We keep hearing the same wish from rehab clinics. They want a treadmill that measures how a patient's feet load the belt, shows them how they walk on a big screen in front, and carries part of their weight from above in a harness. Therapists need free access to the legs from both sides and from behind. We'd build about 60 a year. It's a premium product, so safety and smoothness come before cost.

Patients weigh up to 150 kg, and some will run: 20 km/h, and 9 degrees uphill. I want at least 1.4 x 0.45 m of supported belt, with nothing to step over higher than 220 mm. The relief is set from 10 to 90 kg and should stay within 10% while the patient bobs 75 mm. It also raises them at least 600 mm, from a chair on the belt to standing. The handrails hold 150 kg, or 500 N sideways. On a stop or a power cut the belt slows gently, the patient stays held, and staff can lower them without power. Nothing may trap toes under the moving deck. Everything fits in 3.7 x 1.7 m under a 2.7 m ceiling, weighs 750 kg at most, and runs on two 230 V, 16 A sockets, 3.6 kW together. Expect sweat and disinfectant.

We already buy the screens: a 48 inch one, upright, 650 x 1,119 mm with VESA 400 holes, and a 15.6 inch touchscreen with VESA 100 for the therapist. We're a sheet-metal and welding shop with a few machine tools. There's no money for moulds or dies, and two fitters with a hoist put it together. It must come apart for delivery without cutting a cable.

The designer's answer:

**What a 150 kg patient does to the machine**

Standing, the patient weighs 1,472 N. Running, I allow 2.5 times that on one foot, 3,680 N. In the harness the weight normally splits between two ropes, but a patient who falls sideways can hang on one, so each rope's path is sized for 1,472 N.

**A relief frame that stays still while the belt tilts**

If the frame stood on the deck, its rope pulleys, 2,377 mm above the belt, would swing back 372 mm at 9 degrees, and the incline drive would lift the frame too. So the frame stands on the floor and only the deck tilts.

A four-post gantry is stiff, but its rear posts stand where the therapist works. I use two columns beside the front of the deck, with arches reaching back to a crossbeam. The ropes drop 1,120 mm behind the columns' middles. Floor beams run 675 mm further back, so the load falls inside the footprint. With everything on one rope, a column's foot takes 1,472 N x 1.12 m = 1,650 N m. That gives about 130 MPa in the 160 x 40 x 3 beam at its bolt holes.

**Steady relief: fast air on a slow screw**

A counterweight is simple, but at two steps a second a bob of 75 mm means 5.9 m/s² (0.0375 m x 12.6²), so its pull would swing by 60%. One long air cylinder for height and bob would need 900 mm of stroke. Extended, it would be over 1.9 m long, in a column with about 1.8 m of room inside.

I split the task. In each column a ball screw moves a carriage 700 mm for height. On the carriage stands an air cylinder, 50 mm bore and 200 mm stroke, that gives the force. Its rod pulls a guided slider upward; the rope runs from the slider round a sheave in the foot, over one in the arch's root, through the crossbeam and over a third behind it, one to one.

- Screw: 1,500 N x 5 mm / 2π is 1.2 N m, or 1.4 with losses. At 50 mm/s that takes 88 W of the 100 W geared motor.
- Air: the rod side has 16.5 cm², so 6 bar gives 990 N a rope. The 441 N of full relief needs 2.7 bar.
- Steadiness: a 2 litre tank is the spring. Half a bob moves 62 cm³ in about 2.12 litres, which changes the pressure by about 0.15 bar in 2.7, or 5.6%.
- Guide: rope and screw lie 106 mm apart across the rail, so the carriage rides on two blocks 100 mm apart. At the 3,000 N peak each takes 3.2 kN sideways.

**Tilting a deck only 180 mm high**

The deck pivots at its rear, so the step hardly changes with the incline. The front must rise about 360 mm. An upright actuator with that stroke would stand taller than the 380 mm hood even when closed. Instead, a hinged lifting frame on two wheels unfolds under the bay, driven by a self-locking 8 kN screw actuator of 150 mm stroke.

Level is its worst position: levers of 164 and 440 mm give 2.98 kN at the wheels, and 2.26 m from the pivot that makes 6.7 kN m. The deck, at an estimated 250 kg, and a patient at its front need about 5.6 kN m.

The side tubes are 50 x 120 x 3. If one alone carries a runner's step in the middle of its 1,820 mm span, it sees about 60 MPa. That returns with the runner's steps, so fatigue at the tubes' welds must be worked out before release.

**Belt drive and foot forces**

A waxed laminate on the board keeps friction at 0.2 or less: 294 N, or 12.2 N m at the front roller. A 2 kW, 2,900 rpm motor with a 50 to 110 mm ribbed-belt drive gives 14.5 N m and 20.6 km/h. A flywheel of about 8 kg evens out the footfalls. Both rollers are crowned, 80 mm to 79 at the ends, to centre the belt.

The board rests on eight 250 kg load cells. A runner's step at the belt's edge beside one could exceed that, so each cell has a stop set 0.5 mm under it.

**Handrails, screens and toes**

Beech rails, 76 x 42 on steel bars, stand on the deck and tilt with it. Their worst load is 1,500 N on the end that overhangs the rear post by 330 mm: about 23 MPa if the beech takes it all. A sideways 500 N at the same end puts up to 668 N on the rear post, a 48 x 3 stainless tube: about 160 MPa above its foot plate, with the twist. The posts end at least 52 mm over the floor beams, against the 50 mm toe gap of ISO 13854.

The large screen stands on the fixed base. The touchscreen hangs on an arm at the right front post, within the therapist's reach.

**What a welding shop makes sixty times**

The mass limit allows steel, so frames are sawn tube and laser-cut plate in S235, with the lifting frame and the floor beams in S355. Columns, box and hood are folded or rolled sheet. Folded shapes keep open sides for welding and fitting, closed by flat covers. Rollers, shafts and sheaves are turned. Carriages and sliders are milled from aluminium, because guide and bearing faces must be true. The drive's guards and the cable holders are printed in PA12, which needs no mould. Paint and stainless steel are chosen against disinfectant, and a stainless tray under the hood's vents keeps drips off the electrics.

Motors, actuator, guides, ball screws, cylinders, valves, cells, ropes and buckles are bought.

**Stopping, holding and letting down**

Stop button, safety key and two fall contacts act on a two-channel relay. The lifts' brakes set and the air is shut in at once, while the belt slows at 2 m/s² or less. From 20 km/h that takes 2.8 s at the full rate, and after 3 s the power and the belt's brake drop. A red handle pulls both lift brakes by Bowden cable, with no power. The motors, working into resistors, should let the patient down at about 12 mm/s, which is to be tested.

**Leads, assembly and service**

Deck leads lie in open hooks along the side tubes. In the columns, hoses and leads to the moving parts hang in loops from an open comb. Handrail leads part at a plug in each front post's foot, so no cable is cut for delivery.

The lifting frame rolls into the base's tracks first and the deck is lowered over it. Then come motor and cells, then board and rollers with the endless belt already round them, then electrics, posts and rails. Each lift is built on the bench as a cassette, slid into its column from the open side and screwed fast through the opposite wall. Columns, arches and crossbeam follow, then the ropes, before the columns are covered, then the screen column and the harness. A lift comes out again through the same side.

**Check against the brief**

- Supported belt: met, 1,598 x 540 mm. Highest step: met, 191 mm over the rear guard's screws.
- Room: met, 3,350 mm long, about 1,520 wide with the touchscreen, 2,623 high. Missed while the boarding ramp named below is laid: about 5.2 m long, and about 1.5 m more for a wheelchair to line up. Do the clinics' rooms have that length free for boarding? This stays open until they answer.
- Mass: rated 570 kg. Added up it may come nearer 650, still inside 750, but skirt, boarding ramp and the inverter's buffer come on top. To be weighed with them.
- Speed: geared for 20.6 km/h at the motor's rated speed, but not yet shown under 150 kg. Torque has 19% in hand over the board's friction; belt and bearing losses must fit into that, and are to be measured before the motor's size is settled.
- Incline: reached as drawn, but it uses 149 of the actuator's 150 mm. The welded eyes' tolerance can take the last millimetre, so a longer stroke or a new place for an eye must be worked out.
- 150 kg in the harness: met on two ropes, 736 N each, where the air gives 990 and the lift is rated for 1,500. If one rope carries it all, the piston first runs to its end stop, as 6 bar holds only 990 N. The weight of carriage and cylinder then takes that lift just over its rated 1,500 N, so it relies on its 3,000 N peak. The frame is to be proof-loaded. A sudden fall on one rope at least doubles the load: 260 MPa in the floor beam, over S235's 235. So the floor beams are in S355, which bears up to 2.7 times the load. At low relief the patient first drops up to 70 mm with the piston, and the jerk at its end stop can be harder than that: it stays under 2.7 times only if rope, harness and frame together give about 74 mm under the patient's weight. A drop test must show before release whether S355 is enough or the beams' walls must be thicker too. The same 2,944 N, with the weight of carriage and cylinder, uses up the lift's peak, and 2.7 times the load is a third beyond it, so a stronger motor and brake must be chosen.
- 150 kg running: to be tested. At the very front a runner puts about 11 kN on the 8 kN actuator. It needs only to hold then, so it is bought by its static rating too, at least 15 kN, and the controller moves the incline only up to 5 km/h. A walker at the very front, at 1.2 times the weight, needs about 6.1 of the 6.7 kN m. That rests on the deck's estimated mass and leaves out friction, so the deck is to be weighed and the actuator's force worked out again.
- Relief range: met for force. Piston friction at 10 kg is to be tested.
- Relief within 10%: to be tested at 90 kg, where the air takes 5.6% and leaves about 19 N a rope for friction. Missed at the low end: about 18% at 10 kg, or 9 N a rope. A larger tank wouldn't cure it: piston, slider and rope cell, over 2 kg, also move with the bob, and at 5.9 m/s² swing the pull by 12 N the other way, where 10% is only 5 N. Do the clinics need 10% at so light a setting? If so, the moving parts must become lighter and the tank larger; their answer isn't in yet.
- Measuring the feet's load: to be tested, level and tilted. A cell that meets its stop reads low, so stronger cells must be considered for heavy runners.
- Raising: met, 700 mm.
- Handrails: rails and rear posts met by calculation, with 23 MPa in beech that breaks at about 100, and 160 in stainless steel that yields at about 210; the front posts' feet are to be tested.
- Toes: met at the deck's edge, 60 mm over the floor, and under the posts. Missed further in: the cross tubes come down to 8 mm above the base's tracks, 76 mm inside the edge, so a foot pushed well under the raised deck can be caught. A folding skirt must close both sides to the floor at every incline. How it folds into the 60 mm under the level deck is still to be worked out.
- Stop and hold: the patient is held, but at low relief the shut-in air first gives way by the rest of the piston's stroke. From its middle that would be about 100 mm, so the lift keeps the piston 30 mm lower, which leaves 70 and still keeps half a bob clear of the end cushion, some 20 mm long. On a power cut, friction brakes the belt: 294 N on flywheel and rollers, which act like about 100 kg at the belt, is 3 m/s² on average and 7 under a runner's step. At 9 degrees the runner's weight drives the belt on with 230 N, so it slows at only 0.6 m/s² and still does over 10 km/h when its brake drops. That isn't gentle, so this need is missed: the inverter must get an energy buffer, whose size and place are still to be worked out, to ramp the belt down without mains. That ramp is to be tested, as is lowering by hand.
- Power: about 3.6 kW with everything running, so no margin. To be measured.
- Access to the legs: met, open below the rails between the posts, about 790 mm wide at the belt's height, and from the ramp. Screens: met, with holes for both VESA patterns.
- Sweat and disinfectant: to be tested, above all on the beech rails and the harness.
- Delivery without cutting cables: met. Cost: not costed.

One hazard lies outside the targets. The ramp rises at 24 degrees, which is steep for walking and too steep for a wheelchair, which could tip back. A removable ramp for boarding must be added: at 1 in 12, 191 mm needs 2.3 m of floor. How its upper end rests and locks on the machine is still to be worked out.

The model that follows doesn't have the skirt, the boarding ramp, the inverter's buffer, the stronger lift motors and brakes or the incline's spare stroke yet, and they hold up its release.

design.py (build123d, millimetres) builds the pieces and their assembly, and ends with product, the parts list, where each made piece names the folder of its shop programs. Its other words: bodies: what moves as one, the first standing still; joins: how the copies of a body hold; joints: a tree, each at 0 in the pose drawn; after: joints that move first; stops: copies that meet at the end of a range; loops: pins that close a linkage; couples: gears, screws, belts and cables; cables: drawn only; order: each copy with the way it comes from, and how far; show: about six seconds of the product at work; slack: loose by nature, but captive; along: threaded on before the wire is fixed; slings: cloth or cord fast to two bodies; carries: the load of its use; yearly: how many are made in a year; spec: the ratings, loads, sizes and flows of such a product; drives: what moves each axis; tools: tool points with their payload; unit: two parts of one bought reducer or screw. Part 1 of 5:

FILE: design.py
"""Measuring treadmill with a twin-arch weight-relief frame. x: the patient's right, y: the way the patient faces, z: up."""
import functools
from contextlib import contextmanager
from math import acos, atan2, cos, degrees, hypot, radians, sin, tan

from build123d import *
from build123d.topology import SkipClean


RIGHT, LEFT, AHEAD, BACK, UP, DOWN = (1, 0, 0), (-1, 0, 0), (0, 1, 0), (0, -1, 0), (0, 0, 1), (0, 0, -1)
PITCH = {3: 0.5, 4: 0.7, 5: 0.8, 6: 1, 8: 1.25, 10: 1.5, 12: 1.75}  # ISO metric coarse
CLEAR = {3: 3.4, 4: 4.5, 5: 5.5, 6: 6.6, 8: 9, 10: 11, 12: 13.5}  # ISO 273 medium
RIVET_HOLE, RIVET_L = {4: 6, 5: 7, 8: 11}, {4: 10, 5: 12, 8: 16}  # rivet nuts with a flush head
PLAY, WELDED_PLAY, CLIP_PLAY = 0.3, 1.3, 0.4
EDGE_BREAK = 0.3  # on the cut edges of sheet and plate, before coating; it isn't drawn
SEAT_6205, SEAT_6204, SEAT_6200 = 51.98, 46.98, 29.98  # N7
PANEL_HOLE = 22.5  # IEC 60947-5-1, for panels of 1 to 6 mm

# Base frame
BASE_T, BASE_REAR, BASE_FRONT = 8, -110, 2790
TRACK_X, TRACK_H, TRACK_W, TRACK_T, TRACK_Y = 286, 50, 38, 5, (-40, 2300)
PIVOT, LIFT_PIVOT, WHEEL_AT, WHEEL_D, WHEEL_W = (-30, 88), (1790, 100), (2230, 32.6), 39, 19.4
PAD_T, BUSH_FLANGE, PIVOT_SHOULDER, WHEEL_SHOULDER, BOSS_HOLE = 10, 1.5, 15, 20, 25
INCLINE = 9

# Deck
BELT_Z, BELT_W, BELT_T = 180, 540, 3
DECK_IN, DECK_OUT, DECK_LOW, DECK_T, DECK_Y = 350, 400, 60, 3, (-85, 2300)
DECK_H, DECK_W = BELT_Z - DECK_LOW, DECK_OUT - DECK_IN
CROSS_W, CROSS_H, CROSS_T, PAD_LOW = 80, 20, 2, 68
LUG_X, ARM_X = DECK_OUT + PAD_T + WELDED_PLAY + BUSH_FLANGE, DECK_IN - PAD_T - WELDED_PLAY - BUSH_FLANGE - PAD_T
ROLLER_D, ROLLER_T, ROLLER_SEAT, ROLLER_HALF, ROLLER_REAR, ROLLER_FRONT = 80, 4, 72.6, 290, -35, 1690
ROLLER_Z = BELT_Z - BELT_T - ROLLER_D / 2
ROLLER_END_D, ROLLER_TAPER, ROLLER_GUIDE_T, ROLLER_SEAT_H = 79, 120, 12, 42  # the crown centres the belt
SHAFT_D, SHAFT_SLOT = 25, 25.8  # the shafts' ends keep 0.4 or more of play after the cut's scatter and the coat
HUB_END, DRIVE_HUB_END, SHAFT_END, TENSION_X, HOLD_X = 295, 319, 349, 325, 338
RIB_X, RIB_PITCH, RIBS, PULLEY_D, MOTOR_PULLEY_D = 298, 2.34, 8, 110, 50  # section J
BOARD_T, BOARD_HALF, BOARD_Y, BOARD_Z, LAMINATE_T = 25, 345, (20, 1618), 150.8, 1
CELL_X, CELL_Y, CELL_H, CELL_BOLTS, CELL_LOAD, CELL_STOP, SEAT_T, CELL_PAD_H = 322, (150, 600, 1050, 1500), 32, (-50, -25), 50, 30, 18, 15
CELL_Z = BOARD_Z - CELL_PAD_H - CELL_H
LEAD_HOOKS, HOOK_W, HOOK_SLOT, HOOK_TOP = [(y, 94) for y in (375, 825, 1200, 1385)], 16, 6.4, 146  # they carry the leads along the side tubes' inner faces
FOOT_RAIL_T, FOOT_RAIL_Y, FOOT_RAIL_SCREWS = 4, (-50, 1620), [785 + 255 * k for k in range(-3, 4)]
REAR_GUARD_T, GUARD_PAD_T, GUARD_SCREW_Y, RAIL_SCREW_X = 5, 4, -68, 378
BAY_Z, BAY_T, BAY_Y = 140, 6, (1785, 2250)
CONDUIT_D, CONDUIT_T, CONDUIT_X, CONDUIT_Y = 32, 1.5, (-215, 225), 1800
CONDUIT_Z = BAY_Z - BAY_T - CONDUIT_D / 2
MOTOR_Y, MOTOR_Z, MOTOR_X, FLYWHEEL_X = 1930, 230, (-20, 225), 235
DUCT_X, DUCT_Y, DUCT_Z, DRUM_X, DRUM_R, GUARD_T, GUARD_GAP = (283, 324.5), 1833, BAY_Z + 3, (228, 336.5), 94, 2.5, 7.5
DUCT_SCREWS, DRUM_SCREWS = [(272, 1796), (272, 1820)], [(243, 1823), (243, 2037), (322, 2037)]
KEY_W, KEYWAY_TO = 8, 15.3  # DIN 6885, shaft 24
MOTOR_FEET = [(x, MOTOR_Y + y) for x in (30, 170) for y in (-95, 95)]
MOTOR_FOOT_T, WASHER_T = 14, 1.6  # ISO 7089 washers bridge the slots in the motor's foot
ACTUATOR_X, ACTUATOR_TOP, ACTUATOR_EYE, CLEVIS_GAP, CLEVIS_T = -170, (2050, 345), (1960, 90), 27, 8
CLEVIS_X = (ACTUATOR_X + CLEVIS_GAP / 2, ACTUATOR_X - CLEVIS_GAP / 2 - CLEVIS_T)
ACTUATOR_L = hypot(ACTUATOR_TOP[0] - ACTUATOR_EYE[0], ACTUATOR_TOP[1] - ACTUATOR_EYE[1])
LIFT_TUBE_AT, LIFT_TUBE_W, LIFT_TUBE_T, ENTRY_X, ENTRY_Z, CHEEK_LEAD = (1885, 92), 60, 4, (-290, -250), 163, (2212, 225)
DECK_LANES = {"start": 270, "switch": 210, "touchscreen": 330, "cell 1": None, "cell 2": 150, "cell 3": 30, "cell 4": 90}  # stacked in the hooks from below; then bundled, each at its angle round the middle one
LANE_X, LANE_Z, STACK_PITCH, LANE_PITCH, DIP_X, DIP_Y, DIP_Z = 344, 123.5, 5.5, 6.2, 338.5, (1590, 1640, 1748), 78  # the stack's middle, and the bundle's way under the front roller
BUNDLE = {"mains": (9, (0, -8)), "computer": (5, (5, 3)), "touchscreen": (6, (-4, 3)), "frame": (5, (0, -5))}  # leads to the deck: diameter, place in the gland
HOOD_R, HOOD_T, HOOD_VENTS, HOOD_SCREWS = 650, 1.5, 16, [(1720, 164), (2230, 164)]
HOOD = [(1628, 183), (1900, 455, HOOD_R), (2298, 348, 20), (2298, 182)]
TRAY_T, TRAY_END, GUTTER_Y, GUTTER_Z, DRAIN_TUBE_D, DRAIN_TUBE_T, DRAIN_TUBE_L = 1, 83, (1750, 1778), 234, 12, 1.5, 120  # its front edge meets the hood at that angle
TRAY = [(GUTTER_Y[0], GUTTER_Z + 16), (GUTTER_Y[0], GUTTER_Z, 2), (GUTTER_Y[1], GUTTER_Z, 2), (1885, 325, 6), (2040, 367, 6)]

# Handrails and posts
POST_X, POST_W, POST_T, POST_PLATE_T, SLEEVE_T, REAR_POST_T, TUBE_T = 442, 48, 3, 8, 2.5, 3, 2
RAIL_TOP, RAIL_H, RAIL_W, RAIL_Y, RAIL_PAD = 1217, 42, 76, (300, 1715), (330, 1345)
EDGE_R, GROOVE_W, GROOVE_H = 5, 12, 10
BAR_Z = RAIL_TOP - RAIL_H - 8
POST_Y, POST_DEEP, POST_KNEE_Z, POST_KNEE_R, POST_LEAN, POST_LOW, FACING_T = 1558, 110, 590, 170, 38, 95, 8
POST_MID = POST_Y + POST_DEEP / 2
POST_BOLTS, POST_TOE_BOLT, POST_LEAD, POST_TOP_SCREWS = [(1232, 130), (1304, 130)], (1445, 130), (1268, 120), (POST_MID - 35, POST_MID + 35)
POST_SOCKET_D, POST_SOCKET_PITCH, POST_PLUG_D, POST_PLUG_END, POST_PLUG_HOLE = 20, 1.5, 17, 30, 32  # M17 round connector in an M20 x 1.5 entry
REAR_POST, REAR_POST_R = [(410, 95), (410, 710), (630, 930), (630, BAR_Z)], 150  # its end stays 50 over the floor beam: the toe gap of ISO 13854
REAR_PLATE_AT, REAR_PLATE_HALF, REAR_PLATE_BOLTS = (410, 120), 44, [(y, z) for y in (-45, 45) for z in (-24, 24)]
REAR_CHEEK_T, REAR_CHEEK_H = 6, REAR_PLATE_AT[1] + REAR_PLATE_HALF - REAR_POST[0][1]  # two cheeks tie the tube's flanks to its plate
BAR_SCREWS, SWITCH_AT, START_Y, SWITCH_PLATE_Y = [(x, y) for x in (-17, 17) for y in (450, 975, 1500)], (368, 1620), 1100, 1520
SWITCH_PLATE_SCREWS, SWITCH_BOX_SCREWS = [(x, y) for x in (-18, 18) for y in (-132, 132)], (-52, 52)
SWITCH_WINDOW, CLIP_TAB_Z, KEYBOARD_W, KEYBOARD_H, KEYBOARD_Z = (36, 44), -62, 140, 354, 780
ARM_Z, ARM_D, ARM_R, ARM_REACH, ARM_RISE, ARM_LEAD, ARM_NECK, ARM_TILT, ARM_YAW = 1015, 42, 185, 253, 380, 260, 48, 35, 14
ARM_PATH, ARM_HOLE = [(0, 0, 0), (ARM_REACH, 0, 0), (ARM_REACH, 0, ARM_RISE)], 16
ARM_SCREWS = [(38 * cos(radians(a)), 38 * sin(radians(a))) for a in (45, 135, 225, 315)]
VESA_100 = [(x, y) for x in (-50, 50) for y in (-50, 50)]
RAMP, RAMP_T, RAMP_BOLTS = [(-118, 178), (-170, 178, 8), (-560, 8)], 3, [(-92, 32), (-92, 82)]
RAMP_HALF, RAMP_RIBS, TREAD_SCREWS = LUG_X + PAD_T + RAMP_T, (-210, 0, 210), [(x, s) for x in (-350, 350) for s in (45, 375)]
TREAD_HALF, TREAD_RUN, TREAD_T, TREAD_R = 365, (30, 390), 2, 12
STUD, STUD_H, STUD_PITCH, STUD_ROWS = (36, 5, 2), 2, 70, [(84 + 36 * k, 10 - k % 2) for k in range(8)]  # top of a stud; each row's place and count

# Screen column
TOTEM_HALF, TOTEM_Y, TOTEM_Z, TOTEM_T, HOUSING_T, HOUSING_KNEE = 230, (2610, 2750), (2 * BASE_T, 895), 2, 1.5, 1700
SCREEN_W, SCREEN_H, SCREEN_T, SCREEN_Y, SCREEN_TOP, SCREEN_SPACER_T = 650, 1119, 55, 2586, 2020, 5
VESA_400 = [(x, SCREEN_TOP - SCREEN_H / 2 + z) for x in (-200, 200) for z in (-200, 200)]
HOUSING = [(SCREEN_Y + 4, TOTEM_Z[1]), (TOTEM_Y[1], TOTEM_Z[1], 5), (TOTEM_Y[1], HOUSING_KNEE, 5), (2670, SCREEN_TOP + 4, 5), (SCREEN_Y + 4, SCREEN_TOP + 4)]
HOUSING_SCREWS, STAY_L = [(2700, SCREEN_TOP - down) for down in (380, 800)], SCREEN_W / 2 + 2 - TOTEM_HALF
BEZEL_SCREWS = [(i * (SCREEN_W / 2 - 12), k * (SCREEN_H / 2 - 12) / 3) for i in (-1, 0, 1) for k in (-3, -1, 1, 3) if i or abs(k) == 3]
WINDOW_W, WINDOW_Z, SHELF_Z = 356, (728, 862), 745
TOTEM_BOLTS = [(x, y) for x in (-252, 252) for y in (2630, 2765)]
PANEL_SCREWS = [(x, z) for x in (-216, 216) for z in (50, 320, 590, 860)]
SKIRT, SKIRT_SCREWS, TOTEM_LEAD = [(TOTEM_Y[0], 315), (TOTEM_Y[0], 280, 3), (2490, 162)], [(-190, 300), (190, 300)], (150, 223)

# Floor beams and air box
BEAM_X, BEAM_W, BEAM_H, BEAM_T, BEAM_Y = 525, 160, 40, 3, (250, 2185)
STRIP_X, STRIP_Y, STRIP_SCREWS = 562, 966, [(x, 232 * k) for x in (-21, 21) for k in range(-3, 4)]
BOX_HALF, BOX_IN, BOX_Y, BOX_BAY, BOX_FLOOR, BOX_TOP, BOX_T = 610, 430, (2195, 2600), 2350, BASE_T + 4, 155, 2
BOX_BOLTS, BOX_TIES, BOX_LEAD_Z, BOX_DATA_Z = [(480, 25), (570, 25)], [(-305, 2570), (305, 2570)], 100, 130
LID_POSTS = [(s * x, y) for s in (1, -1) for x, y in ((590, 2240), (590, 2580), (445, 2345), (283, 2590))]
BLEED_AT, RELEASE_AT, DRAIN_AT, BOTTLE_AT, WEEP_AT, EDGE_GUARD_X = (2290, 66), (2294, 134), (-400, 45), (-345, 95), (105, 2452), (-330, -210)

# Columns
COLUMN_X, COLUMN_Y, COLUMN_W, COLUMN_D, COLUMN_BEVEL, COLUMN_T, COLUMN_MOUTH = 506, 2045, 63, 145, 35, 4, 90  # half sizes
COLUMN_TOP, SLOPE, CAP_T, FLANGE_T, COLUMN_FOOT_T = 1773, 25, 8, 12, 12
COLUMN_SEAM, COLUMN_BOLTS = (-COLUMN_W, 40), [(x, y) for x in (-30, 30) for y in (-105, 105)]
FLANGE_BOLTS = [(51, 40 + 52 * k) for k in range(4)] + [(-51, 124 + 52 * k) for k in range(4)]
COVER_SCREWS = [(y, z + y * tan(radians(SLOPE)) * (z > 1500)) for y in (-100, 100) for z in (110, 380, 634, 885, 1300, 1715)]
COVER_HOLE = 4.8  # ISO 273 coarse, as the cover's screws stand up to 1650 apart
PANES, PANE_H, PANE_HALF = (940, 1360), 335, 80
PENDANT_Z, PENDANT_PEG, PENDANT_SOCKET_Z = 1110, 55, 1005

# Lift cassette, about the column's middle with x outward
SPINE_X, SPINE_T, SPINE_Y, SPINE_Z = -47, 12, (-88, 40), (290, 1490)
SPINE_SCREWS = [(20, 420), (20, 780), (20, 1450), (-44, 420), (-44, 780), (-44, 1250)]
GUIDE_Y, GUIDE_Z, GUIDE_HOLES, GUIDE_FACE, GUIDE_W = -14, SPINE_Z, [320 + 60 * k for k in range(20)], SPINE_X + 30, 44
GUIDE_SCREWS = GUIDE_HOLES[1::2]
COMB_Z, COMB_T, HOLDER_T, HOLDER_SCREWS = 1000, 10, 10, (32, 52)
# Each lead's diameter, where it rises through the comb, where it hangs down from the comb, and where its holder takes it
LANES = {"hose": (8, (-50, 65), (-36, 118), (16, 118)), "sensor": (4, (-45, 74), (-36, 105), (16, 105)), "cell": (4, (-36, 56), (-36, 88), (36, 88)),
         "motor": (7, (-50, 96.5)), "release": (5, (-52, 81)), "switch": (4, (-52, 49))}
COMB_X, COMB_FOOT_T, COMB_FOOT_H, COLUMN_HOLE, RELEASE_Y, RELEASE_TOP, BOWDEN_R = -26, 4, 60, 32, 36, 216, 50
SCREW_AT, CYLINDER_AT, LIFT, LIFT_BELOW, STROKE = (-16, -64), (16, 42), 700, 400, 200
CARRIAGE_Z, CARRIAGE_H, BUFFER_H, NUT_FLANGE, BLOCK_H, BRACKET_H = 1010, 50, 10, 10, 40, 16
CARRIAGE_BLOCKS, CARRIAGE_PLATE_T, CARRIAGE_FRONT = (CARRIAGE_H / 2, CARRIAGE_H / 2 + 100), 12, (49, 76)
LOW_BLOCK = CARRIAGE_Z - LIFT_BELOW - NUT_FLANGE - BUFFER_H
TOP_BLOCK = CARRIAGE_Z + CARRIAGE_H + LIFT - LIFT_BELOW + BUFFER_H
BRACKET_Z, SENSOR_Y, SENSOR_Z, DOG_L = TOP_BLOCK + 94, 28, (640, 1330), 17
BLOCK_SCREWS, SLIDER_SCREWS = [(y, z) for y in (-15, 15) for z in (8, 32)], [(y, z) for y in (-16, 16) for z in (-18, 18)]
NUT_SCREWS, TIE_SCREWS = [(x, y) for x in (-13.4, 13.4) for y in (-13.4, 13.4)], [(x, y) for x in (-23.25, 23.25) for y in (-23.25, 23.25)]  # ISO 15552, bore 50
GEARMOTOR_SCREWS = [(18, 0), (0, 18), (-18, 0), (0, -18)]
BEARING_COVER_T, BEARING_COVER_SCREWS = 6, [(16, -16), (16, 16), (-23, 0)]
SEAT_DEPTH, THRUST_W = 17.5, 9  # the top pair of bearings stands proud of its block, so that the cover clamps it
ROD_WH, ROD_NUT_H, ROD_EYE_L, ROD_EYE_W, ROD_EYE_BORE = 37, 8, 64, 21, 16  # ISO 15552 and ISO 8139, M16 x 1.5
ROD_OUT = ROD_WH + STROKE / 2 + ROD_NUT_H
SLIDER_H, SLIDER_FLOOR, SLIDER_PIN, SLIDER_W, SLIDER_X = 62, 10, 42, CLEVIS_GAP + 2 * CLEVIS_T, CYLINDER_AT[0] + 20
SLIDER_Z = CARRIAGE_Z + CARRIAGE_H - ROD_OUT - ROD_EYE_L - SLIDER_PIN

# Ropes, arches and crossbeam. An arch's u runs rearward from the rising rope, its w inward from its middle.
ROPE_D, SHEAVE_R, SHEAVE_W, SPACER_L, CHEEK_T, TAPPED_T, CHEEK_H, ROPE_SOCKET_L, ROPE_GRIP = 6, 40, 14, 4.5, 6, 10, 50, 60, 40
SHEAVE_RIM, ROOT_SHEAVE_RIM, GROOVE_R, LIP_R = (48, 25, 35), (45, SHEAVE_W, 20), ROPE_D / 2 + 0.25, 1.5  # the rim's radius and width, and the flare of each flank in degrees
KEEPER = (42, -35)  # over the wrap, clear of a rope that trails by 60 degrees
CHEEK_FACES, COLLAR_D, COLLAR_L = (-14, 15), 25, 19  # along the axle: the tapped cheek's inner face and the plain one's
ROPE_X, ROPE_Y, DROP = COLUMN_X + CYLINDER_AT[0], COLUMN_Y + CYLINDER_AT[1] - 2 * SHEAVE_R, (155, 925)
TOE, ARCH_W, ARCH_T, ARCH_TIP, ARCH_FACING_T = 10, 27.5, 4, 1004, 9
ARCH_IN = ARCH_W - ARCH_T
ARCH_TOP, ARCH_LOW = ((1260, 870), 1763), ((1250, 1160), 1340)
OVALS = [(172, 2113, 250, 104, 48), (390, 2297, 208, 96, 40), (613, 2428, 176, 84, 29), (811, 2507, 142, 70, 20)]
ROPE_W, ROOT_Z, ROOT_KEEPER, AXLE_GRIP, AXLE_SLEEVE_D, AXLE_SLEEVE_L, BADGE, BADGE_D = -14.5, 1885, (-5, 1910), 42, 20, 12, (58, 1950), 104
ROPE_WAY = (Vector(ROPE_X, ROPE_Y) - Vector(DROP)).normalized()  # level, from the drop to the rising rope
SKEW = round(degrees(atan2(ROPE_WAY.X, ROPE_WAY.Y)) - TOE, 1)  # of the root sheave in its arch, so that the rope leaves it straight
FACING_SCREWS = [(139, 1935), (-20, 1910), (-10, 2040), (345, 2175), (245, 2255), (545, 2335), (475, 2410), (740, 2430), (695, 2515)]
CROSSBEAM_Y, CROSSBEAM_D, CROSSBEAM_T, CROSSBEAM_Z, END_T, TIP_U, TIP_BOLTS = 1043, 60, 3, (2475, 2615), 10, 978, (2497, 2545, 2593)
TOP_PLATE_X, TOP_PLATE_Y, TOP_PLATE_T, BRACKET_BOLTS = 178, (895, 1073), 8, [(x, y) for x in (-22, 22) for y in (-36, 36)]

# Harness
EYE_Z, RING_Z, RING_R, RING_BAR, STRAP_W, STRAP_T, STRAP_LEAN = 1912, 1787.2, 27, 14, 40, 2, 8
VEST_Y, VEST_W, VEST_D, VEST_R, VEST_Z, VEST_T = 965, 170, 115, 60, (1305, 1580), 5  # half sizes
VEST_BELTS, VEST_BELT_W, VEST_LAP, VEST_UNDERLAP, BINDING_H, BINDING_T, GRIP_X = (1320, 1420, 1520), 45, 50, 108, 10, 1, (-66, 45)
CHEST_Y, CHEST_SEAM, STRAP_END, LEG_TOP, SLIDE_Z = VEST_D + BINDING_T + STRAP_T, (-234, -462), -545, -480, -625  # the belts' inside, over the shoulder straps; then below the ring
SLIDE_RIB_D, SLIDE_PINCH = 2, 0.3  # the ribs inside a strap slide
STRAP_BACK, STRAP_FRONT, TAIL_L = 23, 41, 420
BUCKLE_BAR, SHOULDER_BUCKLE, LEG_BUCKLE, CROTCH = 24, 50, -516, -760  # from a buckle's middle; up the strap's slant; below the ring

# Bought electric and air units: size, then the middle of the foot on the floor or panel that carries it
BAY_UNITS = {"Inverter": ((170, 125, 150), (215, 2175)), "Deck supply": ((80, 110, 70), (50, 2180)), "Contactor": ((45, 70, 80), (-75, 2100)), "Mains filter": ((50, 60, 45), (-75, 2205)),
             "Safety relay": ((100, 23, 120), (30, 2075))}
BOX_UNITS = {"Compressor": ((160, 110, 125), (-490, 2470)), "Receiver": ((90, 90, 125), (-336, 2517)), "Filter regulator": ((46, 50, 110), (105, 2410)), "Air valve": ((46, 50, 90), (195, 2410), (15, 2410)),
             "Air tank": ((280, 110, 122), (420, 2415), (-190, 2415)), "Frame supply": ((200, 100, 50), (-160, 2535)), "Lift driver": ((100, 70, 32), (520, 2285), (-520, 2285)),
             "Stop valve": ((30, 36, 70), (545, 2340), (-545, 2340)), "Balance switch": ((24, 30, 45), (483, 2340), (-483, 2340)), "Buffer battery": ((130, 85, 100), (493, 2520))}
PANEL_UNITS = {"Computer": ((260, 220, 90), (0, 520)), "Transformer": ((150, 130, 100), (40, 170))}
INLET_ON_PANEL, INLET_ON_BOX = (-130, 110), (370, 85)
EARTH_ON_PANEL, EARTH_IN_BOX, EARTH_IN_BAY = (-130, 50), (370, 2530), (-20, 2225)
EARTH_ON_COLUMN, EARTH_ON_LID, EARTH_ON_HOOD = (-180, 200), (310, 2575), (-20, 260)
BOARDS = {"Load cell board": ((100, 170), (-290, 1915)), "Safety board": ((90, 100), (-290, 2085)), "Relief board": ((210, 100), (150, 2535))}
BOARD_LIFT, PCB_T = 10, 1.6
SOCKETS = {"Load cell board": {**{f"{word} cell {k + 1}": (s * 40, -17 * (k + 1)) for s, word in ((1, "right"), (-1, "left")) for k in range(4)},
                               "power": (-40, 64), "computer": (-40, 46), "encoder": (40, 26), "inverter": (40, 46), "start": (40, 66)},
           "Safety board": {"power": (-35, 34), "stop": (-35, 19), "key": (-35, 2), "logic": (-35, -22), "relay": (0, -42),
                            "frame": (35, 26), "inverter": (35, 5), "contactor": (35, -10), "brake": (35, -24), "fan": (35, -35)},
           "Relief board": {**{f"{word} {name}": (s * (13 + 18 * k), -40) for s, word in ((1, "right"), (-1, "left")) for k, name in enumerate(("valve", "driver", "cell", "sensor", "stop valve"))},
                            "power": (-86, 40), "treadmill": (-52, 40), "pendant": (62, 40)}}


# ---------------------------------------------------------------- sketch and feature helpers

def legs(corners, closed=False):
    """The straights (a, b) and arcs (a, middle, b) of a line through corners (x, y) or (x, y, radius)."""
    spots, marks = [Vector(c[0], c[1]) for c in corners], []
    for k, (here, corner) in enumerate(zip(spots, corners)):
        if len(corner) > 2 and corner[2] and (closed or 0 < k < len(spots) - 1):
            a, b = (spots[k - 1] - here).normalized(), (spots[(k + 1) % len(spots)] - here).normalized()
            half, r = acos(a.dot(b)) / 2, corner[2]
            marks.append((here + a * (r / tan(half)), here + (a + b).normalized() * (r / sin(half) - r), here + b * (r / tan(half))))
        else:
            marks.append((here,))
    out = []
    for mark, after in zip(marks, marks[1:] + marks[:closed]):
        out += [(mark[-1], after[0])] * ((mark[-1] - after[0]).length > 1e-6) + [after] * (len(after) == 3)
    return out


def wire(corners, closed=False):
    return Wire([Edge.make_line(*leg) if len(leg) == 2 else Edge.make_three_point_arc(*leg) for leg in legs(corners, closed)])


def beside(corners, gap):
    """The same open line, moved to its left by gap."""
    spots, out = [Vector(c[0], c[1]) for c in corners], []
    ways = [(b - a).normalized() for a, b in zip(spots, spots[1:])]
    for here, corner, a, b in zip(spots, corners, ways[:1] + ways, ways + ways[-1:]):
        at = here + Vector(-a.Y - b.Y, a.X + b.X) * (gap / (1 + a.dot(b)))
        out.append((at.X, at.Y, corner[2] - gap * (1 if a.cross(b).Z > 0 else -1)) if len(corner) > 2 else (at.X, at.Y))
    return out


def outline(corners, mode=Mode.ADD):
    face = Face(wire(corners, True))
    add(face if face.normal_at().Z > 0 else -face, mode=mode)


def strip(corners, t):
    """The section of a sheet that lies on the left of the line (on the right if t is negative)."""
    outline([*corners, *beside(corners, t)[::-1]])


def rect(x0, x1, y0, y1, r=0):
    return [(x0, y0, r), (x1, y0, r), (x1, y1, r), (x0, y1, r)]


def about(centre, spots):
    return [(centre[0] + x, centre[1] + y) for x, y in spots]


def both(half):
    """An outline and its mirror image across x = 0."""
    return [*half, *[(-c[0], *c[1:]) for c in half[::-1]]]


def holes(d, spots):
    with Locations(*spots):
        Circle(d / 2, mode=Mode.SUBTRACT)


def plate(t, corners, *drilled, windows=()):
    """A flat piece: its outline (or a disc's diameter), holes as (d, spots), and windows."""
    with BuildPart() as part:
        with BuildSketch():
            outline(corners) if isinstance(corners, list) else Circle(corners / 2)
            for d, spots in drilled:
                holes(d, spots)
            for window in windows:
                outline(window, Mode.SUBTRACT)
        extrude(amount=t)
    return part.part


def turned(*profile):
    """A round piece about z, from corners (radius, z)."""
    with BuildPart() as part:
        with BuildSketch(Plane.XZ):
            outline(list(profile))
        revolve(axis=Axis.Z)
    return part.part


def ring(bore, d, h):
    return turned((bore / 2, 0), (d / 2, 0), (d / 2, h), (bore / 2, h))


def box_tube(w, h, wall, z0, z1):
    with BuildSketch() as section:
        RectangleRounded(w, h, 2 * wall)
        RectangleRounded(w - 2 * wall, h - 2 * wall, wall, mode=Mode.SUBTRACT)
    extrude(Plane.XY.offset(z0) * section.sketch, amount=z1 - z0)


def block(x0, x1, y0, y1, z0, z1, r=0, mode=Mode.ADD):
    extrude(Plane.XY.offset(z0) * Face(wire(rect(x0, x1, y0, y1, r), True)), amount=z1 - z0, dir=UP, mode=mode)


def rod(d, at, way, length, mode=Mode.ADD):
    add(Solid.make_cylinder(d / 2, length, Plane(at, z_dir=way)), mode=mode)


def drill(d, spots, way, depth):
    add([Solid.make_cylinder(d / 2, depth, Plane(at, z_dir=way)) for at in spots], mode=Mode.SUBTRACT)


def tap(d, spots, way, depth):
    """Blind threads, drilled three pitches deeper."""
    drill(d, spots, way, depth)
    drill(round(d - PITCH[d] + 0.01, 1), spots, way, depth + 3 * PITCH[d])


def countersink(d, head, spots, way, depth):
    add([Solid.make_cone(head / 2, d / 2, (head - d) / 2, Plane(at, z_dir=way)) for at in spots], mode=Mode.SUBTRACT)
    drill(d, spots, way, depth)


def bent_tube(d, wall, corners, r):
    with BuildPart() as part:
        with BuildLine() as path:
            FilletPolyline(*corners, radius=r)
        with BuildSketch(Plane(corners[0], z_dir=Vector(corners[1]) - Vector(corners[0]))):
            Circle(d / 2)
            Circle(d / 2 - wall, mode=Mode.SUBTRACT)
        sweep(path=path.wire())
    return part.part


def other_hand(make):
    with BuildPart() as part:
        add(mirror(make(), Plane.YZ, mode=Mode.PRIVATE))
    return part.part


def unit_screws(size, centre=(0, 0)):
    return about(centre, [(s * (size[0] / 2 + 7), y) for s in (-1, 1) for y in ((-size[1] / 2 + 12, size[1] / 2 - 12) if size[0] >= 150 else (0,))])


def feet_of(units):
    return [spot for size, *centres in units.values() for centre in centres for spot in unit_screws(size, centre)]


def board_screws(name, placed=True):
    (w, h), centre = BOARDS[name]
    return about(centre if placed else (0, 0), [(s * (w / 2 - 5), t * (h / 2 - 5)) for s in (-1, 0, 1) for t in (-1, 0, 1) if (s or w > 150) and (t or h > 150)])


# ---------------------------------------------------------------- base frame and ramp

def make_track():
    half, r = TRACK_H / 2, 2 * TRACK_T
    with BuildPart() as part:  # folded from plate, so that its flanges are parallel
        with BuildSketch():
            strip([(-half, TRACK_W), (-half, 0, r), (half, 0, r), (half, TRACK_W)], TRACK_T)
        extrude(amount=TRACK_Y[1] - TRACK_Y[0])
    return part.part


def make_rear_bar():
    return plate(BASE_T, rect(-LUG_X - PAD_T, LUG_X + PAD_T, 0, 145, 3), windows=[rect(-250, 250, 30, 115, 20)])


def make_middle_bar():
    return plate(BASE_T, rect(-330, 330, -40, 40, 3))


def foot_window():
    return rect(-200, 200, TOTEM_Y[0] + 20, TOTEM_Y[1] - 20, 20)


def make_base_plate():
    studs = [(x, y) for x, y in board_screws("Relief board") if y > 2545]  # the tips of the board's spacers reach through the box floor
    return plate(BASE_T, rect(-335, 335, 1980, BASE_FRONT, 15), (8, TOTEM_BOLTS + BOX_TIES), (CLEAR[8], studs), windows=[rect(-265, 265, 2030, 2545, 40), foot_window()])


def make_pivot_lug():
    return plate(PAD_T, [(BASE_REAR + 4, BASE_T), (30, BASE_T), (0, 114, 20), (BASE_REAR + 4, 114, 10)], (20, [PIVOT]), (8, RAMP_BOLTS))


def ramp_face():
    """The ramp's slope: x across, y downhill from the crest."""
    (y0, z0, _), (y1, z1) = RAMP[1:]
    return Plane((0, y0, z0), x_dir=LEFT, z_dir=(0, z1 - z0, y0 - y1))


def make_ramp():
    with BuildPart() as part:
        with BuildSketch(Plane.YZ):
            strip(RAMP, RAMP_T)
        extrude(amount=RAMP_HALF, both=True)
        drill(RIVET_HOLE[4], [ramp_face().from_local_coords(spot) for spot in TREAD_SCREWS], -ramp_face().z_dir, RAMP_T)
        with BuildSketch(ramp_face()):
            with Locations((-TENSION_X, 100), (TENSION_X, 100)):
                SlotOverall(80, 26, rotation=90)  # under the tread: a socket reaches the belt's tension bolts
        extrude(amount=-RAMP_T, mode=Mode.SUBTRACT)
    return part.part


def make_ramp_rib():
    start, crest, toe = beside(RAMP, RAMP_T)
    return plate(RAMP_T, [(-150, start[1]), crest, toe, (toe[0], 0), (-300, 0), (-150, 125)])


def make_ramp_cheek():
    under = beside(RAMP, RAMP_T)
    return plate(RAMP_T, [*under, (under[-1][0], 0), (-70, 0), (-70, 110, 5), (under[0][0], 110)], (CLEAR[8], RAMP_BOLTS))


def make_tread():
    length, width, r = STUD
    with BuildPart() as part:
        add(plate(TREAD_T, rect(-TREAD_HALF, TREAD_HALF, *TREAD_RUN, TREAD_R), (CLEAR[4], TREAD_SCREWS)))
        for z, mode in ((TREAD_T, Mode.ADD), (0, Mode.SUBTRACT)):  # embossed studs grip the sole
            with BuildSketch(Plane.XY.offset(z)):
                for y, count in STUD_ROWS:
                    with Locations((0, y)), GridLocations(STUD_PITCH, 0, count, 1):
                        RectangleRounded(length + 2 * STUD_H, width + 2 * STUD_H, r + STUD_H)
            extrude(amount=STUD_H, taper=45, mode=mode)
    return part.part


# ---------------------------------------------------------------- deck frame

def make_side_tube_right():
    """Along z, which is the deck's y; y is down."""
    mid, out, top = DECK_LOW + DECK_H / 2, DECK_W / 2, -DECK_H / 2
    with BuildPart() as part:
        box_tube(DECK_W, DECK_H, DECK_T, *DECK_Y)
        through = ((BOSS_HOLE, [PIVOT, LIFT_PIVOT]), (22, [POST_LEAD]))
        for d, spots in (*through, (CLEAR[10], [*POST_BOLTS, POST_TOE_BOLT, *about(REAR_PLATE_AT, REAR_PLATE_BOLTS)]), (RIVET_HOLE[5], HOOD_SCREWS)):
            drill(d, [(out, mid - z, y) for y, z in spots], LEFT, DECK_T)
        for d, spots in (*through, (RIVET_HOLE[4], LEAD_HOOKS)):
            drill(d, [(-out, mid - z, y) for y, z in spots], RIGHT, DECK_T)
        drill(RIVET_HOLE[4], [(RAIL_SCREW_X - DECK_IN - out, top, y) for y in (GUARD_SCREW_Y, *FOOT_RAIL_SCREWS)], AHEAD, DECK_T)
    return part.part


def make_side_tube_left():
    return other_hand(make_side_tube_right)


def make_front_tube():
    with BuildPart() as part:
        box_tube(DECK_W, DECK_H, DECK_T, -DECK_IN, DECK_IN)
        for s in (1, -1):
            drill(20, [(s * DECK_W / 2, ENTRY_Z - DECK_LOW - DECK_H / 2, x) for x in ENTRY_X], (-s, 0, 0), DECK_T)
    return part.part


def make_cross_tube():
    with BuildPart() as part:  # one under each pair of cell seats
        box_tube(CROSS_W, CROSS_H, CROSS_T, -DECK_IN, DECK_IN)
    return part.part


def make_conduit():
    return ring(CONDUIT_D - 2 * CONDUIT_T, CONDUIT_D, CONDUIT_X[1] - CONDUIT_X[0])  # takes the right side's leads across the deck, with room for a plug beside them


def make_lead_hook():
    """A slot that is open at the top, so that the leads are laid in with their plugs on. z looks away from the side tube, y up from the screw"""
    z, middle = LEAD_HOOKS[0][1], DECK_IN - LANE_X
    floor, top, back, finger = LANE_Z - 3.5 * STACK_PITCH - z, HOOK_TOP - z, middle - HOOK_SLOT / 2, middle + HOOK_SLOT / 2
    with BuildPart() as part:
        with BuildSketch(Plane.YZ):
            outline([(-6, 0), (top, 0), (top, back), (floor, back, 1), (floor, finger, 1), (top - 3, finger), (top - 2, finger - 2.6), (top, finger), (top, 2 * middle), (floor - 3, 2 * middle, 3), (floor - 3, back), (-6, back)])
        extrude(amount=HOOK_W / 2, both=True)
        drill(CLEAR[4], [(0, 0, 0)], UP, back)
    return part.part


def make_tube_cap():
    return plate(3, rect(-DECK_W / 2, DECK_W / 2, -DECK_H / 2, DECK_H / 2, 6))


def make_tension_plate():
    return plate(6, rect(TENSION_X - 20, DECK_OUT, DECK_LOW, BELT_Z, 6), (CLEAR[8], [(TENSION_X, ROLLER_Z)]))


def make_pivot_boss():
    """It passes through the side tube and is welded to both walls, which take the pivot's moment as a couple. The far end's bevel holds that weld, ground flush"""
    r = BOSS_HOLE / 2 - 0.1
    with BuildPart() as part:
        add(turned((0, -DECK_W), (r - 2, -DECK_W), (r, 2 - DECK_W), (r, 0), (20, 0), (20, PAD_T - 0.5), (19.5, PAD_T), (0, PAD_T)))
        tap(12, [(0, 0, PAD_T)], DOWN, 22)
    return part.part


def make_rear_post_pad():
    return plate(PAD_T, rect(-100, 100, PAD_LOW - REAR_PLATE_AT[1], REAR_PLATE_HALF, 12), (10, REAR_PLATE_BOLTS))


def post_foot(low=POST_LOW):
    return rect(1205, 1475, low, 164, 10)


def make_front_post_pad():
    return plate(PAD_T, post_foot(PAD_LOW), (10, [*POST_BOLTS, POST_TOE_BOLT]), (POST_SOCKET_D, [POST_LEAD]))


def cell_seat(t):
    return plate(t, rect(CELL_X - DECK_IN, DECK_IN - CELL_X, -70, 70, 2), (10, [(0, y) for y in CELL_BOLTS]), (8, [(0, CELL_STOP)]))


def make_cell_seat():
    return cell_seat(SEAT_T)  # all eight are faced in one plane after welding


def make_rear_roller_guide():
    """The shaft drops in at the front of the slot and slides back along it"""
    floor = -SHAFT_D / 2 - 0.1
    roof = floor + SHAFT_SLOT
    return plate(ROLLER_GUIDE_T, [(-45, -35, 3), (52, -35, 3), (52, 30, 2), (38, 30, 2), (38, floor, 12), (-30, floor, 12), (-30, roof, 12), (11, roof, 2), (11, 30, 2), (-45, 30, 3)])


def make_front_roller_seat():
    with BuildPart() as part:
        with BuildSketch():
            outline(rect(-30, 30, -ROLLER_SEAT_H, 12, 3))
            outline(rect(-SHAFT_SLOT / 2, SHAFT_SLOT / 2, -SHAFT_D / 2, 20, 2), Mode.SUBTRACT)
        extrude(amount=20)
        tap(8, [(0, -SHAFT_D / 2, HOLD_X - DECK_IN + 20)], BACK, 18)
    return part.part


def make_bay_floor():
    x, y, (rear, nose) = DUCT_X[0] - 1, DUCT_Y + 2, BAY_Y
    well = about((ACTUATOR_X, 0), both([(SLIDER_W / 2, nose), (SLIDER_W / 2, 2150), (45, 2150), (45, 1925)]))  # for the actuator and its cheeks
    return plate(BAY_T, [(-DECK_IN, CONDUIT_Y + 24), (CONDUIT_X[0], CONDUIT_Y + 24, 12), (CONDUIT_X[0], rear, 3), (x, rear, 3), (x, y, 2), (DECK_IN, y), (DECK_IN, nose), *well, (-DECK_IN, nose)], (RIVET_HOLE[8], MOTOR_FEET),
                 (4, [*feet_of(BAY_UNITS), EARTH_IN_BAY, *DUCT_SCREWS, *DRUM_SCREWS]), (3, board_screws("Load cell board") + board_screws("Safety board")),
                 windows=[rect(0, 200, 1880, 1980, 20), rect(145, 285, 2130, 2220, 20)])


def make_jack_lug():
    return plate(PAD_T, [(-15, 0), (15, 0), (15, 22, 4), (-15, 22, 4)], (8, [(0, 9)]))


def make_actuator_cheek():
    """It hooks round the front tube and is welded to all four walls, which take its moment as torsion"""
    (y, z), rear, nose, low = ACTUATOR_TOP, BAY_Y[1], DECK_Y[1] + PLAY, DECK_LOW - PLAY
    jaw = [(nose, BELT_Z - 12), (nose, low, 5), (rear, low, 5), (rear, BELT_Z, 5), (2290, BELT_Z)]
    return plate(CLEVIS_T, [(2175, BAY_Z - 15, 30), (rear - 22, low - 18, 20), (nose + 16, low - 18, 15), (nose + 16, BELT_Z - 12, 8), *jaw, (2245, 340, 30), (y - 18, z + 20, 17), (y - 18, z - 15, 16), (2175, 290, 25)],
                 (12.1, [ACTUATOR_TOP]), (40, [CHEEK_LEAD]))


# ---------------------------------------------------------------- lifting frame

def make_lift_arm():
    (y0, z0), (y1, z1) = LIFT_PIVOT, WHEEL_AT
    return plate(PAD_T, [(y0 - 24, z0 + 30, 24), (y0 - 24, z0 - 22, 20), (1845, 55, 40), (y1 + 17, z1 - 20, 15), (y1 + 17, z1 + 14, 15), (1935, z0 + 30, 60)], (20, [LIFT_PIVOT]), (12, [WHEEL_AT]))


def make_lift_tube():
    with BuildPart() as part:
        box_tube(LIFT_TUBE_W, LIFT_TUBE_W, LIFT_TUBE_T, -ARM_X, ARM_X)
    return part.part


def make_lift_lug():
    """It rings the lift tube, and is welded all round it."""
    (y, z), half, rim = ACTUATOR_EYE, LIFT_TUBE_W / 2, LIFT_TUBE_W / 2 + 9
    y0, z0 = LIFT_TUBE_AT
    return plate(CLEVIS_T, [(y0 - rim, z0 - rim, 16), (y0 + rim, z0 - rim, 16), (y + 18, z - 17, 15), (y + 18, z + 17, 15), (y0 + rim, z0 + rim, 16), (y0 - rim, z0 + rim, 16)], (12.1, [ACTUATOR_EYE]),
                 windows=[rect(y0 - half - PLAY, y0 + half, z0 - half - PLAY, z0 + half, 2 * LIFT_TUBE_T)])


def make_lift_wheel():
    r, w = WHEEL_D / 2, WHEEL_W
    return turned((9, 0), (r - 1, 0), (r, 1), (r, w - 1), (r - 1, w), (9.5, w), (9, w - 0.5))


def headed_pin(d, groove, width, play):
    """With the groove for a DIN 6799 clip."""
    r, grip = d / 2, SLIDER_W + play
    head = round(r) + 3
    return turned((0, -3), (head - 0.5, -3), (head, -2.5), (head, 0), (r, 0), (r, grip), (groove / 2, grip), (groove / 2, grip + width), (r, grip + width), (r, grip + width + 2), (r - 0.8, grip + width + 2.8), (0, grip + width + 2.8))


def make_clevis_pin():
    return headed_pin(12, 9, 1.2, WELDED_PLAY)


# ---------------------------------------------------------------- rollers, board and drive

def make_roller_tube():
    r, end, seat, bore, length = ROLLER_D / 2, ROLLER_END_D / 2, ROLLER_SEAT / 2, ROLLER_D / 2 - ROLLER_T, 2 * ROLLER_HALF  # its ends are tapered, and bored for the hubs
    return turned((seat, 0), (end, 0), (r, ROLLER_TAPER), (r, length - ROLLER_TAPER), (end, length), (seat, length), (seat, length - 22), (bore, length - 22), (bore, 22), (seat, 22))


def hub_inside(end):
    """From a hub's outer face inward: the seat of a 6205 bearing, then the spigot that enters the tube."""
    return [(26.5, end), (SEAT_6205 / 2, end - 0.5), (SEAT_6205 / 2, end - 15), (22, end - 15), (22, -20), (35, -20), (ROLLER_SEAT / 2 - 0.03, -19), (ROLLER_SEAT / 2 - 0.03, 0), (ROLLER_END_D / 2, 0)]


def ribs(r, z0):
    """Section J grooves, 40 degrees, in a pulley of radius r."""
    return [p for k in range(RIBS) for z in [z0 + (k + 0.5) * RIB_PITCH] for p in ((r, z - 0.93), (r - 2, z - 0.2), (r - 2, z + 0.2), (r, z + 0.93))]


def make_roller_hub():
    end = HUB_END - ROLLER_HALF
    return turned(*hub_inside(end), (ROLLER_END_D / 2, end - 0.5), (ROLLER_END_D / 2 - 0.5, end))


def make_drive_hub():
    end, r = DRIVE_HUB_END - ROLLER_HALF, PULLEY_D / 2
    return turned(*hub_inside(end), (ROLLER_END_D / 2, 5), (r, 5), *ribs(r, RIB_X - ROLLER_HALF), (r, end - 0.5), (r - 0.5, end))


def roller_shaft(right_face):
    """Seats for 6205 bearings, each between a shoulder and a DIN 471 groove."""
    def end(face):
        groove = face + CLIP_PLAY
        return [(14, face - 15), (12.5, face - 15), (12.5, groove), (11.95, groove), (11.95, groove + 1.3), (12.5, groove + 1.3), (12.5, SHAFT_END - 1), (11.5, SHAFT_END), (0, SHAFT_END)]
    return turned(*[(r, -z) for r, z in end(HUB_END)[::-1]], *end(right_face))


def make_front_shaft():
    with BuildPart() as part:
        add(roller_shaft(DRIVE_HUB_END))
        drill(CLEAR[8], [(-15, 0, s * HOLD_X) for s in (1, -1)], RIGHT, 30)
    return part.part


def make_rear_shaft():
    with BuildPart() as part:
        add(roller_shaft(HUB_END))
        drill(8, [(-15, 0, s * TENSION_X) for s in (1, -1)], RIGHT, 30)
    return part.part


def make_flywheel():
    end, r = DRIVE_HUB_END - FLYWHEEL_X, MOTOR_PULLEY_D / 2
    with BuildPart() as part:
        add(turned((12.5, 0), (84, 0), (85, 1), (85, 44), (84, 45), (r, 45), *ribs(r, RIB_X - FLYWHEEL_X), (r, end - 0.5), (r - 0.5, end), (12, end), (12, 0.5)))
        block(0, KEYWAY_TO, -KEY_W / 2, KEY_W / 2, 0, end, mode=Mode.SUBTRACT)  # DIN 6885 keyway
    return part.part


def belt_duct(z0, z1):
    """The shell round the ribbed belt between two heights, with its flange over the bay floor"""
    (x0, x1), flange = DUCT_X, max(z0, BAY_Z)
    with BuildPart() as part:
        for wall, mode in ((0, Mode.ADD), (GUARD_T, Mode.SUBTRACT)):
            section = Plane.YZ.offset(x0 + wall) * Face(belt_line(*pulleys(), GUARD_GAP + GUARD_T - wall))
            extrude(section, amount=x1 - x0 - 2 * wall, dir=RIGHT, mode=mode)
        drill(ROLLER_D + 10, [(x0, ROLLER_FRONT, ROLLER_Z)], RIGHT, GUARD_T)
        drill(34, [(x1, ROLLER_FRONT, ROLLER_Z)], LEFT, GUARD_T)
        block(x0, x1, 0, DUCT_Y, z0, z1, mode=Mode.INTERSECT)
        block(x0 - 21, x0 + 1, BAY_Y[0] + 2, DUCT_Y - 3, flange, flange + 3)
        drill(CLEAR[4], [(*spot, flange) for spot in DUCT_SCREWS], UP, 3)
    return part.part


def make_belt_pan():
    return belt_duct(0, DUCT_Z)


def make_belt_guard():
    return belt_duct(DUCT_Z, 2 * MOTOR_Z)


def make_flywheel_guard():
    x0, x1 = DRUM_X

    def arch(x, r, length, mode):
        with BuildSketch(Plane.YZ.offset(x)) as sketch:
            outline([(MOTOR_Y - r, BAY_Z), (MOTOR_Y + r, BAY_Z), (MOTOR_Y + r, MOTOR_Z + r, r), (MOTOR_Y - r, MOTOR_Z + r, r)])
        extrude(sketch.sketch, amount=length, dir=RIGHT, mode=mode)
    with BuildPart() as part:
        block(x0, x1, MOTOR_Y, DRUM_SCREWS[1][1] + 9, BAY_Z, BAY_Z + 4)
        block(x0, x0 + 30, DRUM_SCREWS[0][1] - 9, MOTOR_Y, BAY_Z, BAY_Z + 4)
        arch(x0, DRUM_R + GUARD_T, x1 - x0, Mode.ADD)
        arch(x0 + GUARD_T, DRUM_R, x1 - x0 - 2 * GUARD_T, Mode.SUBTRACT)
        arch(x0, 21, GUARD_T, Mode.SUBTRACT)  # the shaft, with the motor's travel
        block(DUCT_X[0] + GUARD_T, DUCT_X[1] - GUARD_T, DUCT_Y, MOTOR_Y, BAY_Z, MOTOR_Z + 12, mode=Mode.SUBTRACT)  # the belt
        drill(CLEAR[4], [(*spot, BAY_Z) for spot in DRUM_SCREWS], UP, 4)
    return part.part


def board_bolts():
    return [(s * CELL_X, y + CELL_LOAD) for s in (1, -1) for y in CELL_Y]


def make_running_board():
    with BuildPart() as part:  # paint seals it against damp
        with BuildSketch():
            outline(rect(-BOARD_HALF, BOARD_HALF, *BOARD_Y, 8))
        extrude(amount=BOARD_T)
        countersink(CLEAR[10], 22.4, [(*spot, BOARD_T) for spot in board_bolts()], DOWN, BOARD_T)
    return part.part


def make_board_facing():
    """The belt slides on it, waxed: friction 0.2 at most, or 12 N m at the roller under 150 kg."""
    return plate(LAMINATE_T, rect(-BOARD_HALF, BOARD_HALF, *BOARD_Y, 8), (24, board_bolts()))

def make_foot_rail():
    half, mid = (FOOT_RAIL_Y[1] - FOOT_RAIL_Y[0]) / 2, sum(FOOT_RAIL_Y) / 2
    with BuildPart() as part:
        with BuildSketch(Plane.XZ):
            strip([(BELT_W / 2 + 4, 0), (DECK_OUT + 0.5, 0, FOOT_RAIL_T), (DECK_OUT + 0.5, -14)], FOOT_RAIL_T)
        extrude(amount=half, both=True)
        with BuildSketch():
            outline([(260, 130 - half), (BELT_W / 2 + 4, 130 - half), (314, 200 - half, 30), (314, half - 200, 30), (BELT_W / 2 + 4, half - 130), (260, half - 130)])
            with Locations(*[(RAIL_SCREW_X, y - mid) for y in FOOT_RAIL_SCREWS]):
                Circle(CLEAR[4] / 2)
        extrude(amount=FOOT_RAIL_T, mode=Mode.SUBTRACT)
    return part.part


def make_rear_guard():
    """Its slope turns about the deck's pivot 5 mm from the ramp's edge. Its flange stops short of the tension bolts. The belt passes 4 to 7 mm under it, over the whole take-up."""
    y, top = DECK_Y[0] - 8, [(DECK_Y[0] - 8, 0, 6), (FOOT_RAIL_Y[0] - 2, 0)]
    with BuildPart() as part:
        for skirt, half in (([(y - 18, -18)], DECK_OUT), ([(y - 24, -58), (y - 24, -24, 6)], TENSION_X - 20)):
            with BuildSketch(Plane.YZ):
                strip(skirt + top, REAR_GUARD_T)
            extrude(amount=half, both=True)
        drill(CLEAR[4], [(s * RAIL_SCREW_X, GUARD_SCREW_Y, 0) for s in (1, -1)], UP, REAR_GUARD_T)
    return part.part


def make_guard_pad():
    return plate(GUARD_PAD_T, rect(-16, 16, -13, 13, 3), (CLEAR[4], [(0, 0)]))


def hood_centre():
    start, way = legs(HOOD)[1][0], (Vector(HOOD[1][:2]) - Vector(HOOD[0])).normalized()
    return start.X + way.Y * HOOD_R, start.Y - way.X * HOOD_R


def make_hood():
    y, z = hood_centre()
    with SkipClean(), BuildPart() as part:
        with BuildSketch(Plane.YZ):
            strip(HOOD, -HOOD_T)
        extrude(amount=DECK_OUT + 2, both=True)
        drill(CLEAR[4], [(EARTH_ON_HOOD[0], HOOD[-1][0], EARTH_ON_HOOD[1])], BACK, HOOD_T)
        for mode in (Mode.SUBTRACT, Mode.ADD):  # the vent band is taken out, and its bars are put back
            with BuildSketch(Plane((0, y, z), x_dir=RIGHT, z_dir=BACK).rotated((-4, 0, 0))):
                with Locations((0, HOOD_R - HOOD_T / 2)):
                    Rectangle(2 * DECK_OUT + 4, HOOD_T)
                    if mode == Mode.ADD:
                        with GridLocations(42, 0, HOOD_VENTS, 1):
                            Rectangle(10, HOOD_T, mode=Mode.SUBTRACT)
            revolve(axis=Axis((0, y, z), RIGHT), revolution_arc=22, mode=mode, clean=False)
    return part.part


def make_hood_cheek():
    under, centre = beside(HOOD, -HOOD_T), hood_centre()
    with BuildPart() as part:
        with BuildSketch():
            outline([*under, (under[-1][0], 150, 5), (under[0][0] + 30, 150, 5)])
            holes(CLEAR[5], HOOD_SCREWS)
            with Locations(centre), PolarLocations(HOOD_R - 110, 7, 82, 42):
                SlotOverall(84, 10, rotation=25, mode=Mode.SUBTRACT)
        extrude(amount=2)
    return part.part


def make_drip_tray():
    """It roofs the electrics under the hood's vents, and falls rearward to a gutter; the air passes over it"""
    edge = Vector(hood_centre()) + Vector(HOOD_R - HOOD_T - TRAY_T - 0.1, 0).rotate(Axis.Z, TRAY_END)
    with BuildPart() as part:
        with BuildSketch(Plane.YZ):
            strip([*TRAY, (edge.X, edge.Y)], TRAY_T)
        extrude(amount=DECK_OUT, both=True)
        drill(DRAIN_TUBE_D - 2 * DRAIN_TUBE_T, [(0, sum(GUTTER_Y) / 2, GUTTER_Z)], UP, TRAY_T)
    return part.part


def make_drain_tube():
    return ring(DRAIN_TUBE_D - 2 * DRAIN_TUBE_T, DRAIN_TUBE_D, DRAIN_TUBE_L)  # it lets the gutter out under the deck, between roller and bay floor


def make_hood_band():
    with BuildPart() as part:
        with BuildSketch():
            with Locations(hood_centre()):
                Circle(HOOD_R - 6)
                Circle(HOOD_R - 44, mode=Mode.SUBTRACT)
            outline(rect(1600, 2270, 190, 400), Mode.INTERSECT)
        extrude(amount=1)
    return part.part


def make_hood_lip():
    return plate(1, rect(-DECK_OUT - 2, DECK_OUT + 2, 0, 16, 1))


# ---------------------------------------------------------------- posts and handrails

def post_edge(inset=0, top=BAR_Z, low=POST_LOW):
    """The front post's rear edge, or the line that lies inset ahead of it."""
    (y0, z0), knee, (y1, z1) = beside([(POST_Y, top), (POST_Y, POST_KNEE_Z, POST_KNEE_R), (POST_Y - 100 * tan(radians(POST_LEAN)), POST_KNEE_Z - 100)], inset)
    return [(y0, z0), knee, (y1 - (z1 - low) * tan(radians(POST_LEAN)), low)]


def post_facings():
    """For the upper and the lower facing: its plane (y downward along it, z outward), length and screws."""
    upper, _, lower = legs(post_edge(0, BAR_Z - 2))
    out = []
    for a, b in (upper, lower):
        way, length = (b - a).normalized(), int((b - a).length)
        out.append((Plane((0, a.X, a.Y), x_dir=LEFT, z_dir=(0, way.Y, -way.X)), length, [(0, y) for y in (45, length / 2, length - 45)]))
    return out


def make_post_outer_plate():
    return plate(POST_T, post_edge() + post_edge(POST_DEEP)[::-1], (CLEAR[10], POST_BOLTS), (CLEAR[6], about((POST_MID, ARM_Z), ARM_SCREWS)), (30, [(POST_MID, ARM_Z)]))


def make_arm_backing():
    return plate(6, 96, (6, ARM_SCREWS), (30, [(0, 0)]))


def make_post_inner_plate():
    return plate(POST_T, post_edge() + post_edge(POST_DEEP)[::-1], (CLEAR[10], POST_BOLTS), (POST_PLUG_HOLE, [POST_LEAD]))


def make_post_rear_strip():
    with BuildPart() as part:
        with BuildSketch(Plane.YZ):
            strip(post_edge(0, low=POST_LOW + 2), POST_T)
        extrude(amount=POST_W / 2 - POST_T, both=True)
        for plane, _, screws in post_facings():
            drill(RIVET_HOLE[4], [plane.from_local_coords(spot) for spot in screws], -plane.z_dir, POST_T)
    return part.part


def make_post_front_strip():
    with BuildPart() as part:
        with BuildSketch(Plane.YZ):
            strip(post_edge(POST_DEEP), -POST_T)
        extrude(amount=POST_W / 2 - POST_T, both=True)
    return part.part


def make_post_head():
    w, d = POST_W / 2 - POST_T, POST_DEEP / 2 - POST_T
    return plate(12, rect(-w, w, -d, d, 1), (8, [(0, y - POST_MID) for y in POST_TOP_SCREWS]), (16, [(0, 0)]))


def make_post_sleeve():
    return ring(16 - 2 * SLEEVE_T, 16, POST_W - 2 * POST_T)


def make_post_foot():
    return plate(POST_PLATE_T, post_foot(), (CLEAR[10], [*POST_BOLTS, POST_TOE_BOLT]), (POST_PLUG_HOLE, [POST_LEAD]))


def facing(length, screws):
    with BuildPart() as part:
        block(-POST_W / 2, POST_W / 2, 0, length, 0, FACING_T)
        countersink(CLEAR[4], 9, [(*spot, FACING_T) for spot in screws], DOWN, FACING_T)
    return part.part


def make_upper_post_facing():
    return facing(*post_facings()[0][1:])


def make_lower_post_facing():
    return facing(*post_facings()[1][1:])


def make_post_knee():
    with BuildPart() as part:
        with BuildSketch():
            with Locations((0, POST_KNEE_R - FACING_T / 2)):
                Rectangle(POST_W, FACING_T)
        revolve(axis=Axis((0, 0, 0), LEFT), revolution_arc=POST_LEAN - 0.4)
    return part.part


def make_rear_post():
    return bent_tube(POST_W, REAR_POST_T, [(0, y, z) for y, z in REAR_POST], REAR_POST_R)


def make_rear_post_plate():
    return plate(POST_PLATE_T, rect(-100, 100, -REAR_PLATE_HALF, REAR_PLATE_HALF, 12), (CLEAR[10], REAR_PLATE_BOLTS))


def make_rear_post_cheek():
    return plate(REAR_CHEEK_T, rect(0, POST_W / 2, 0, REAR_CHEEK_H))


def make_rear_post_plug():
    return plate(12, POST_W - 2 * REAR_POST_T - 0.4, (8, [(0, 0)]))
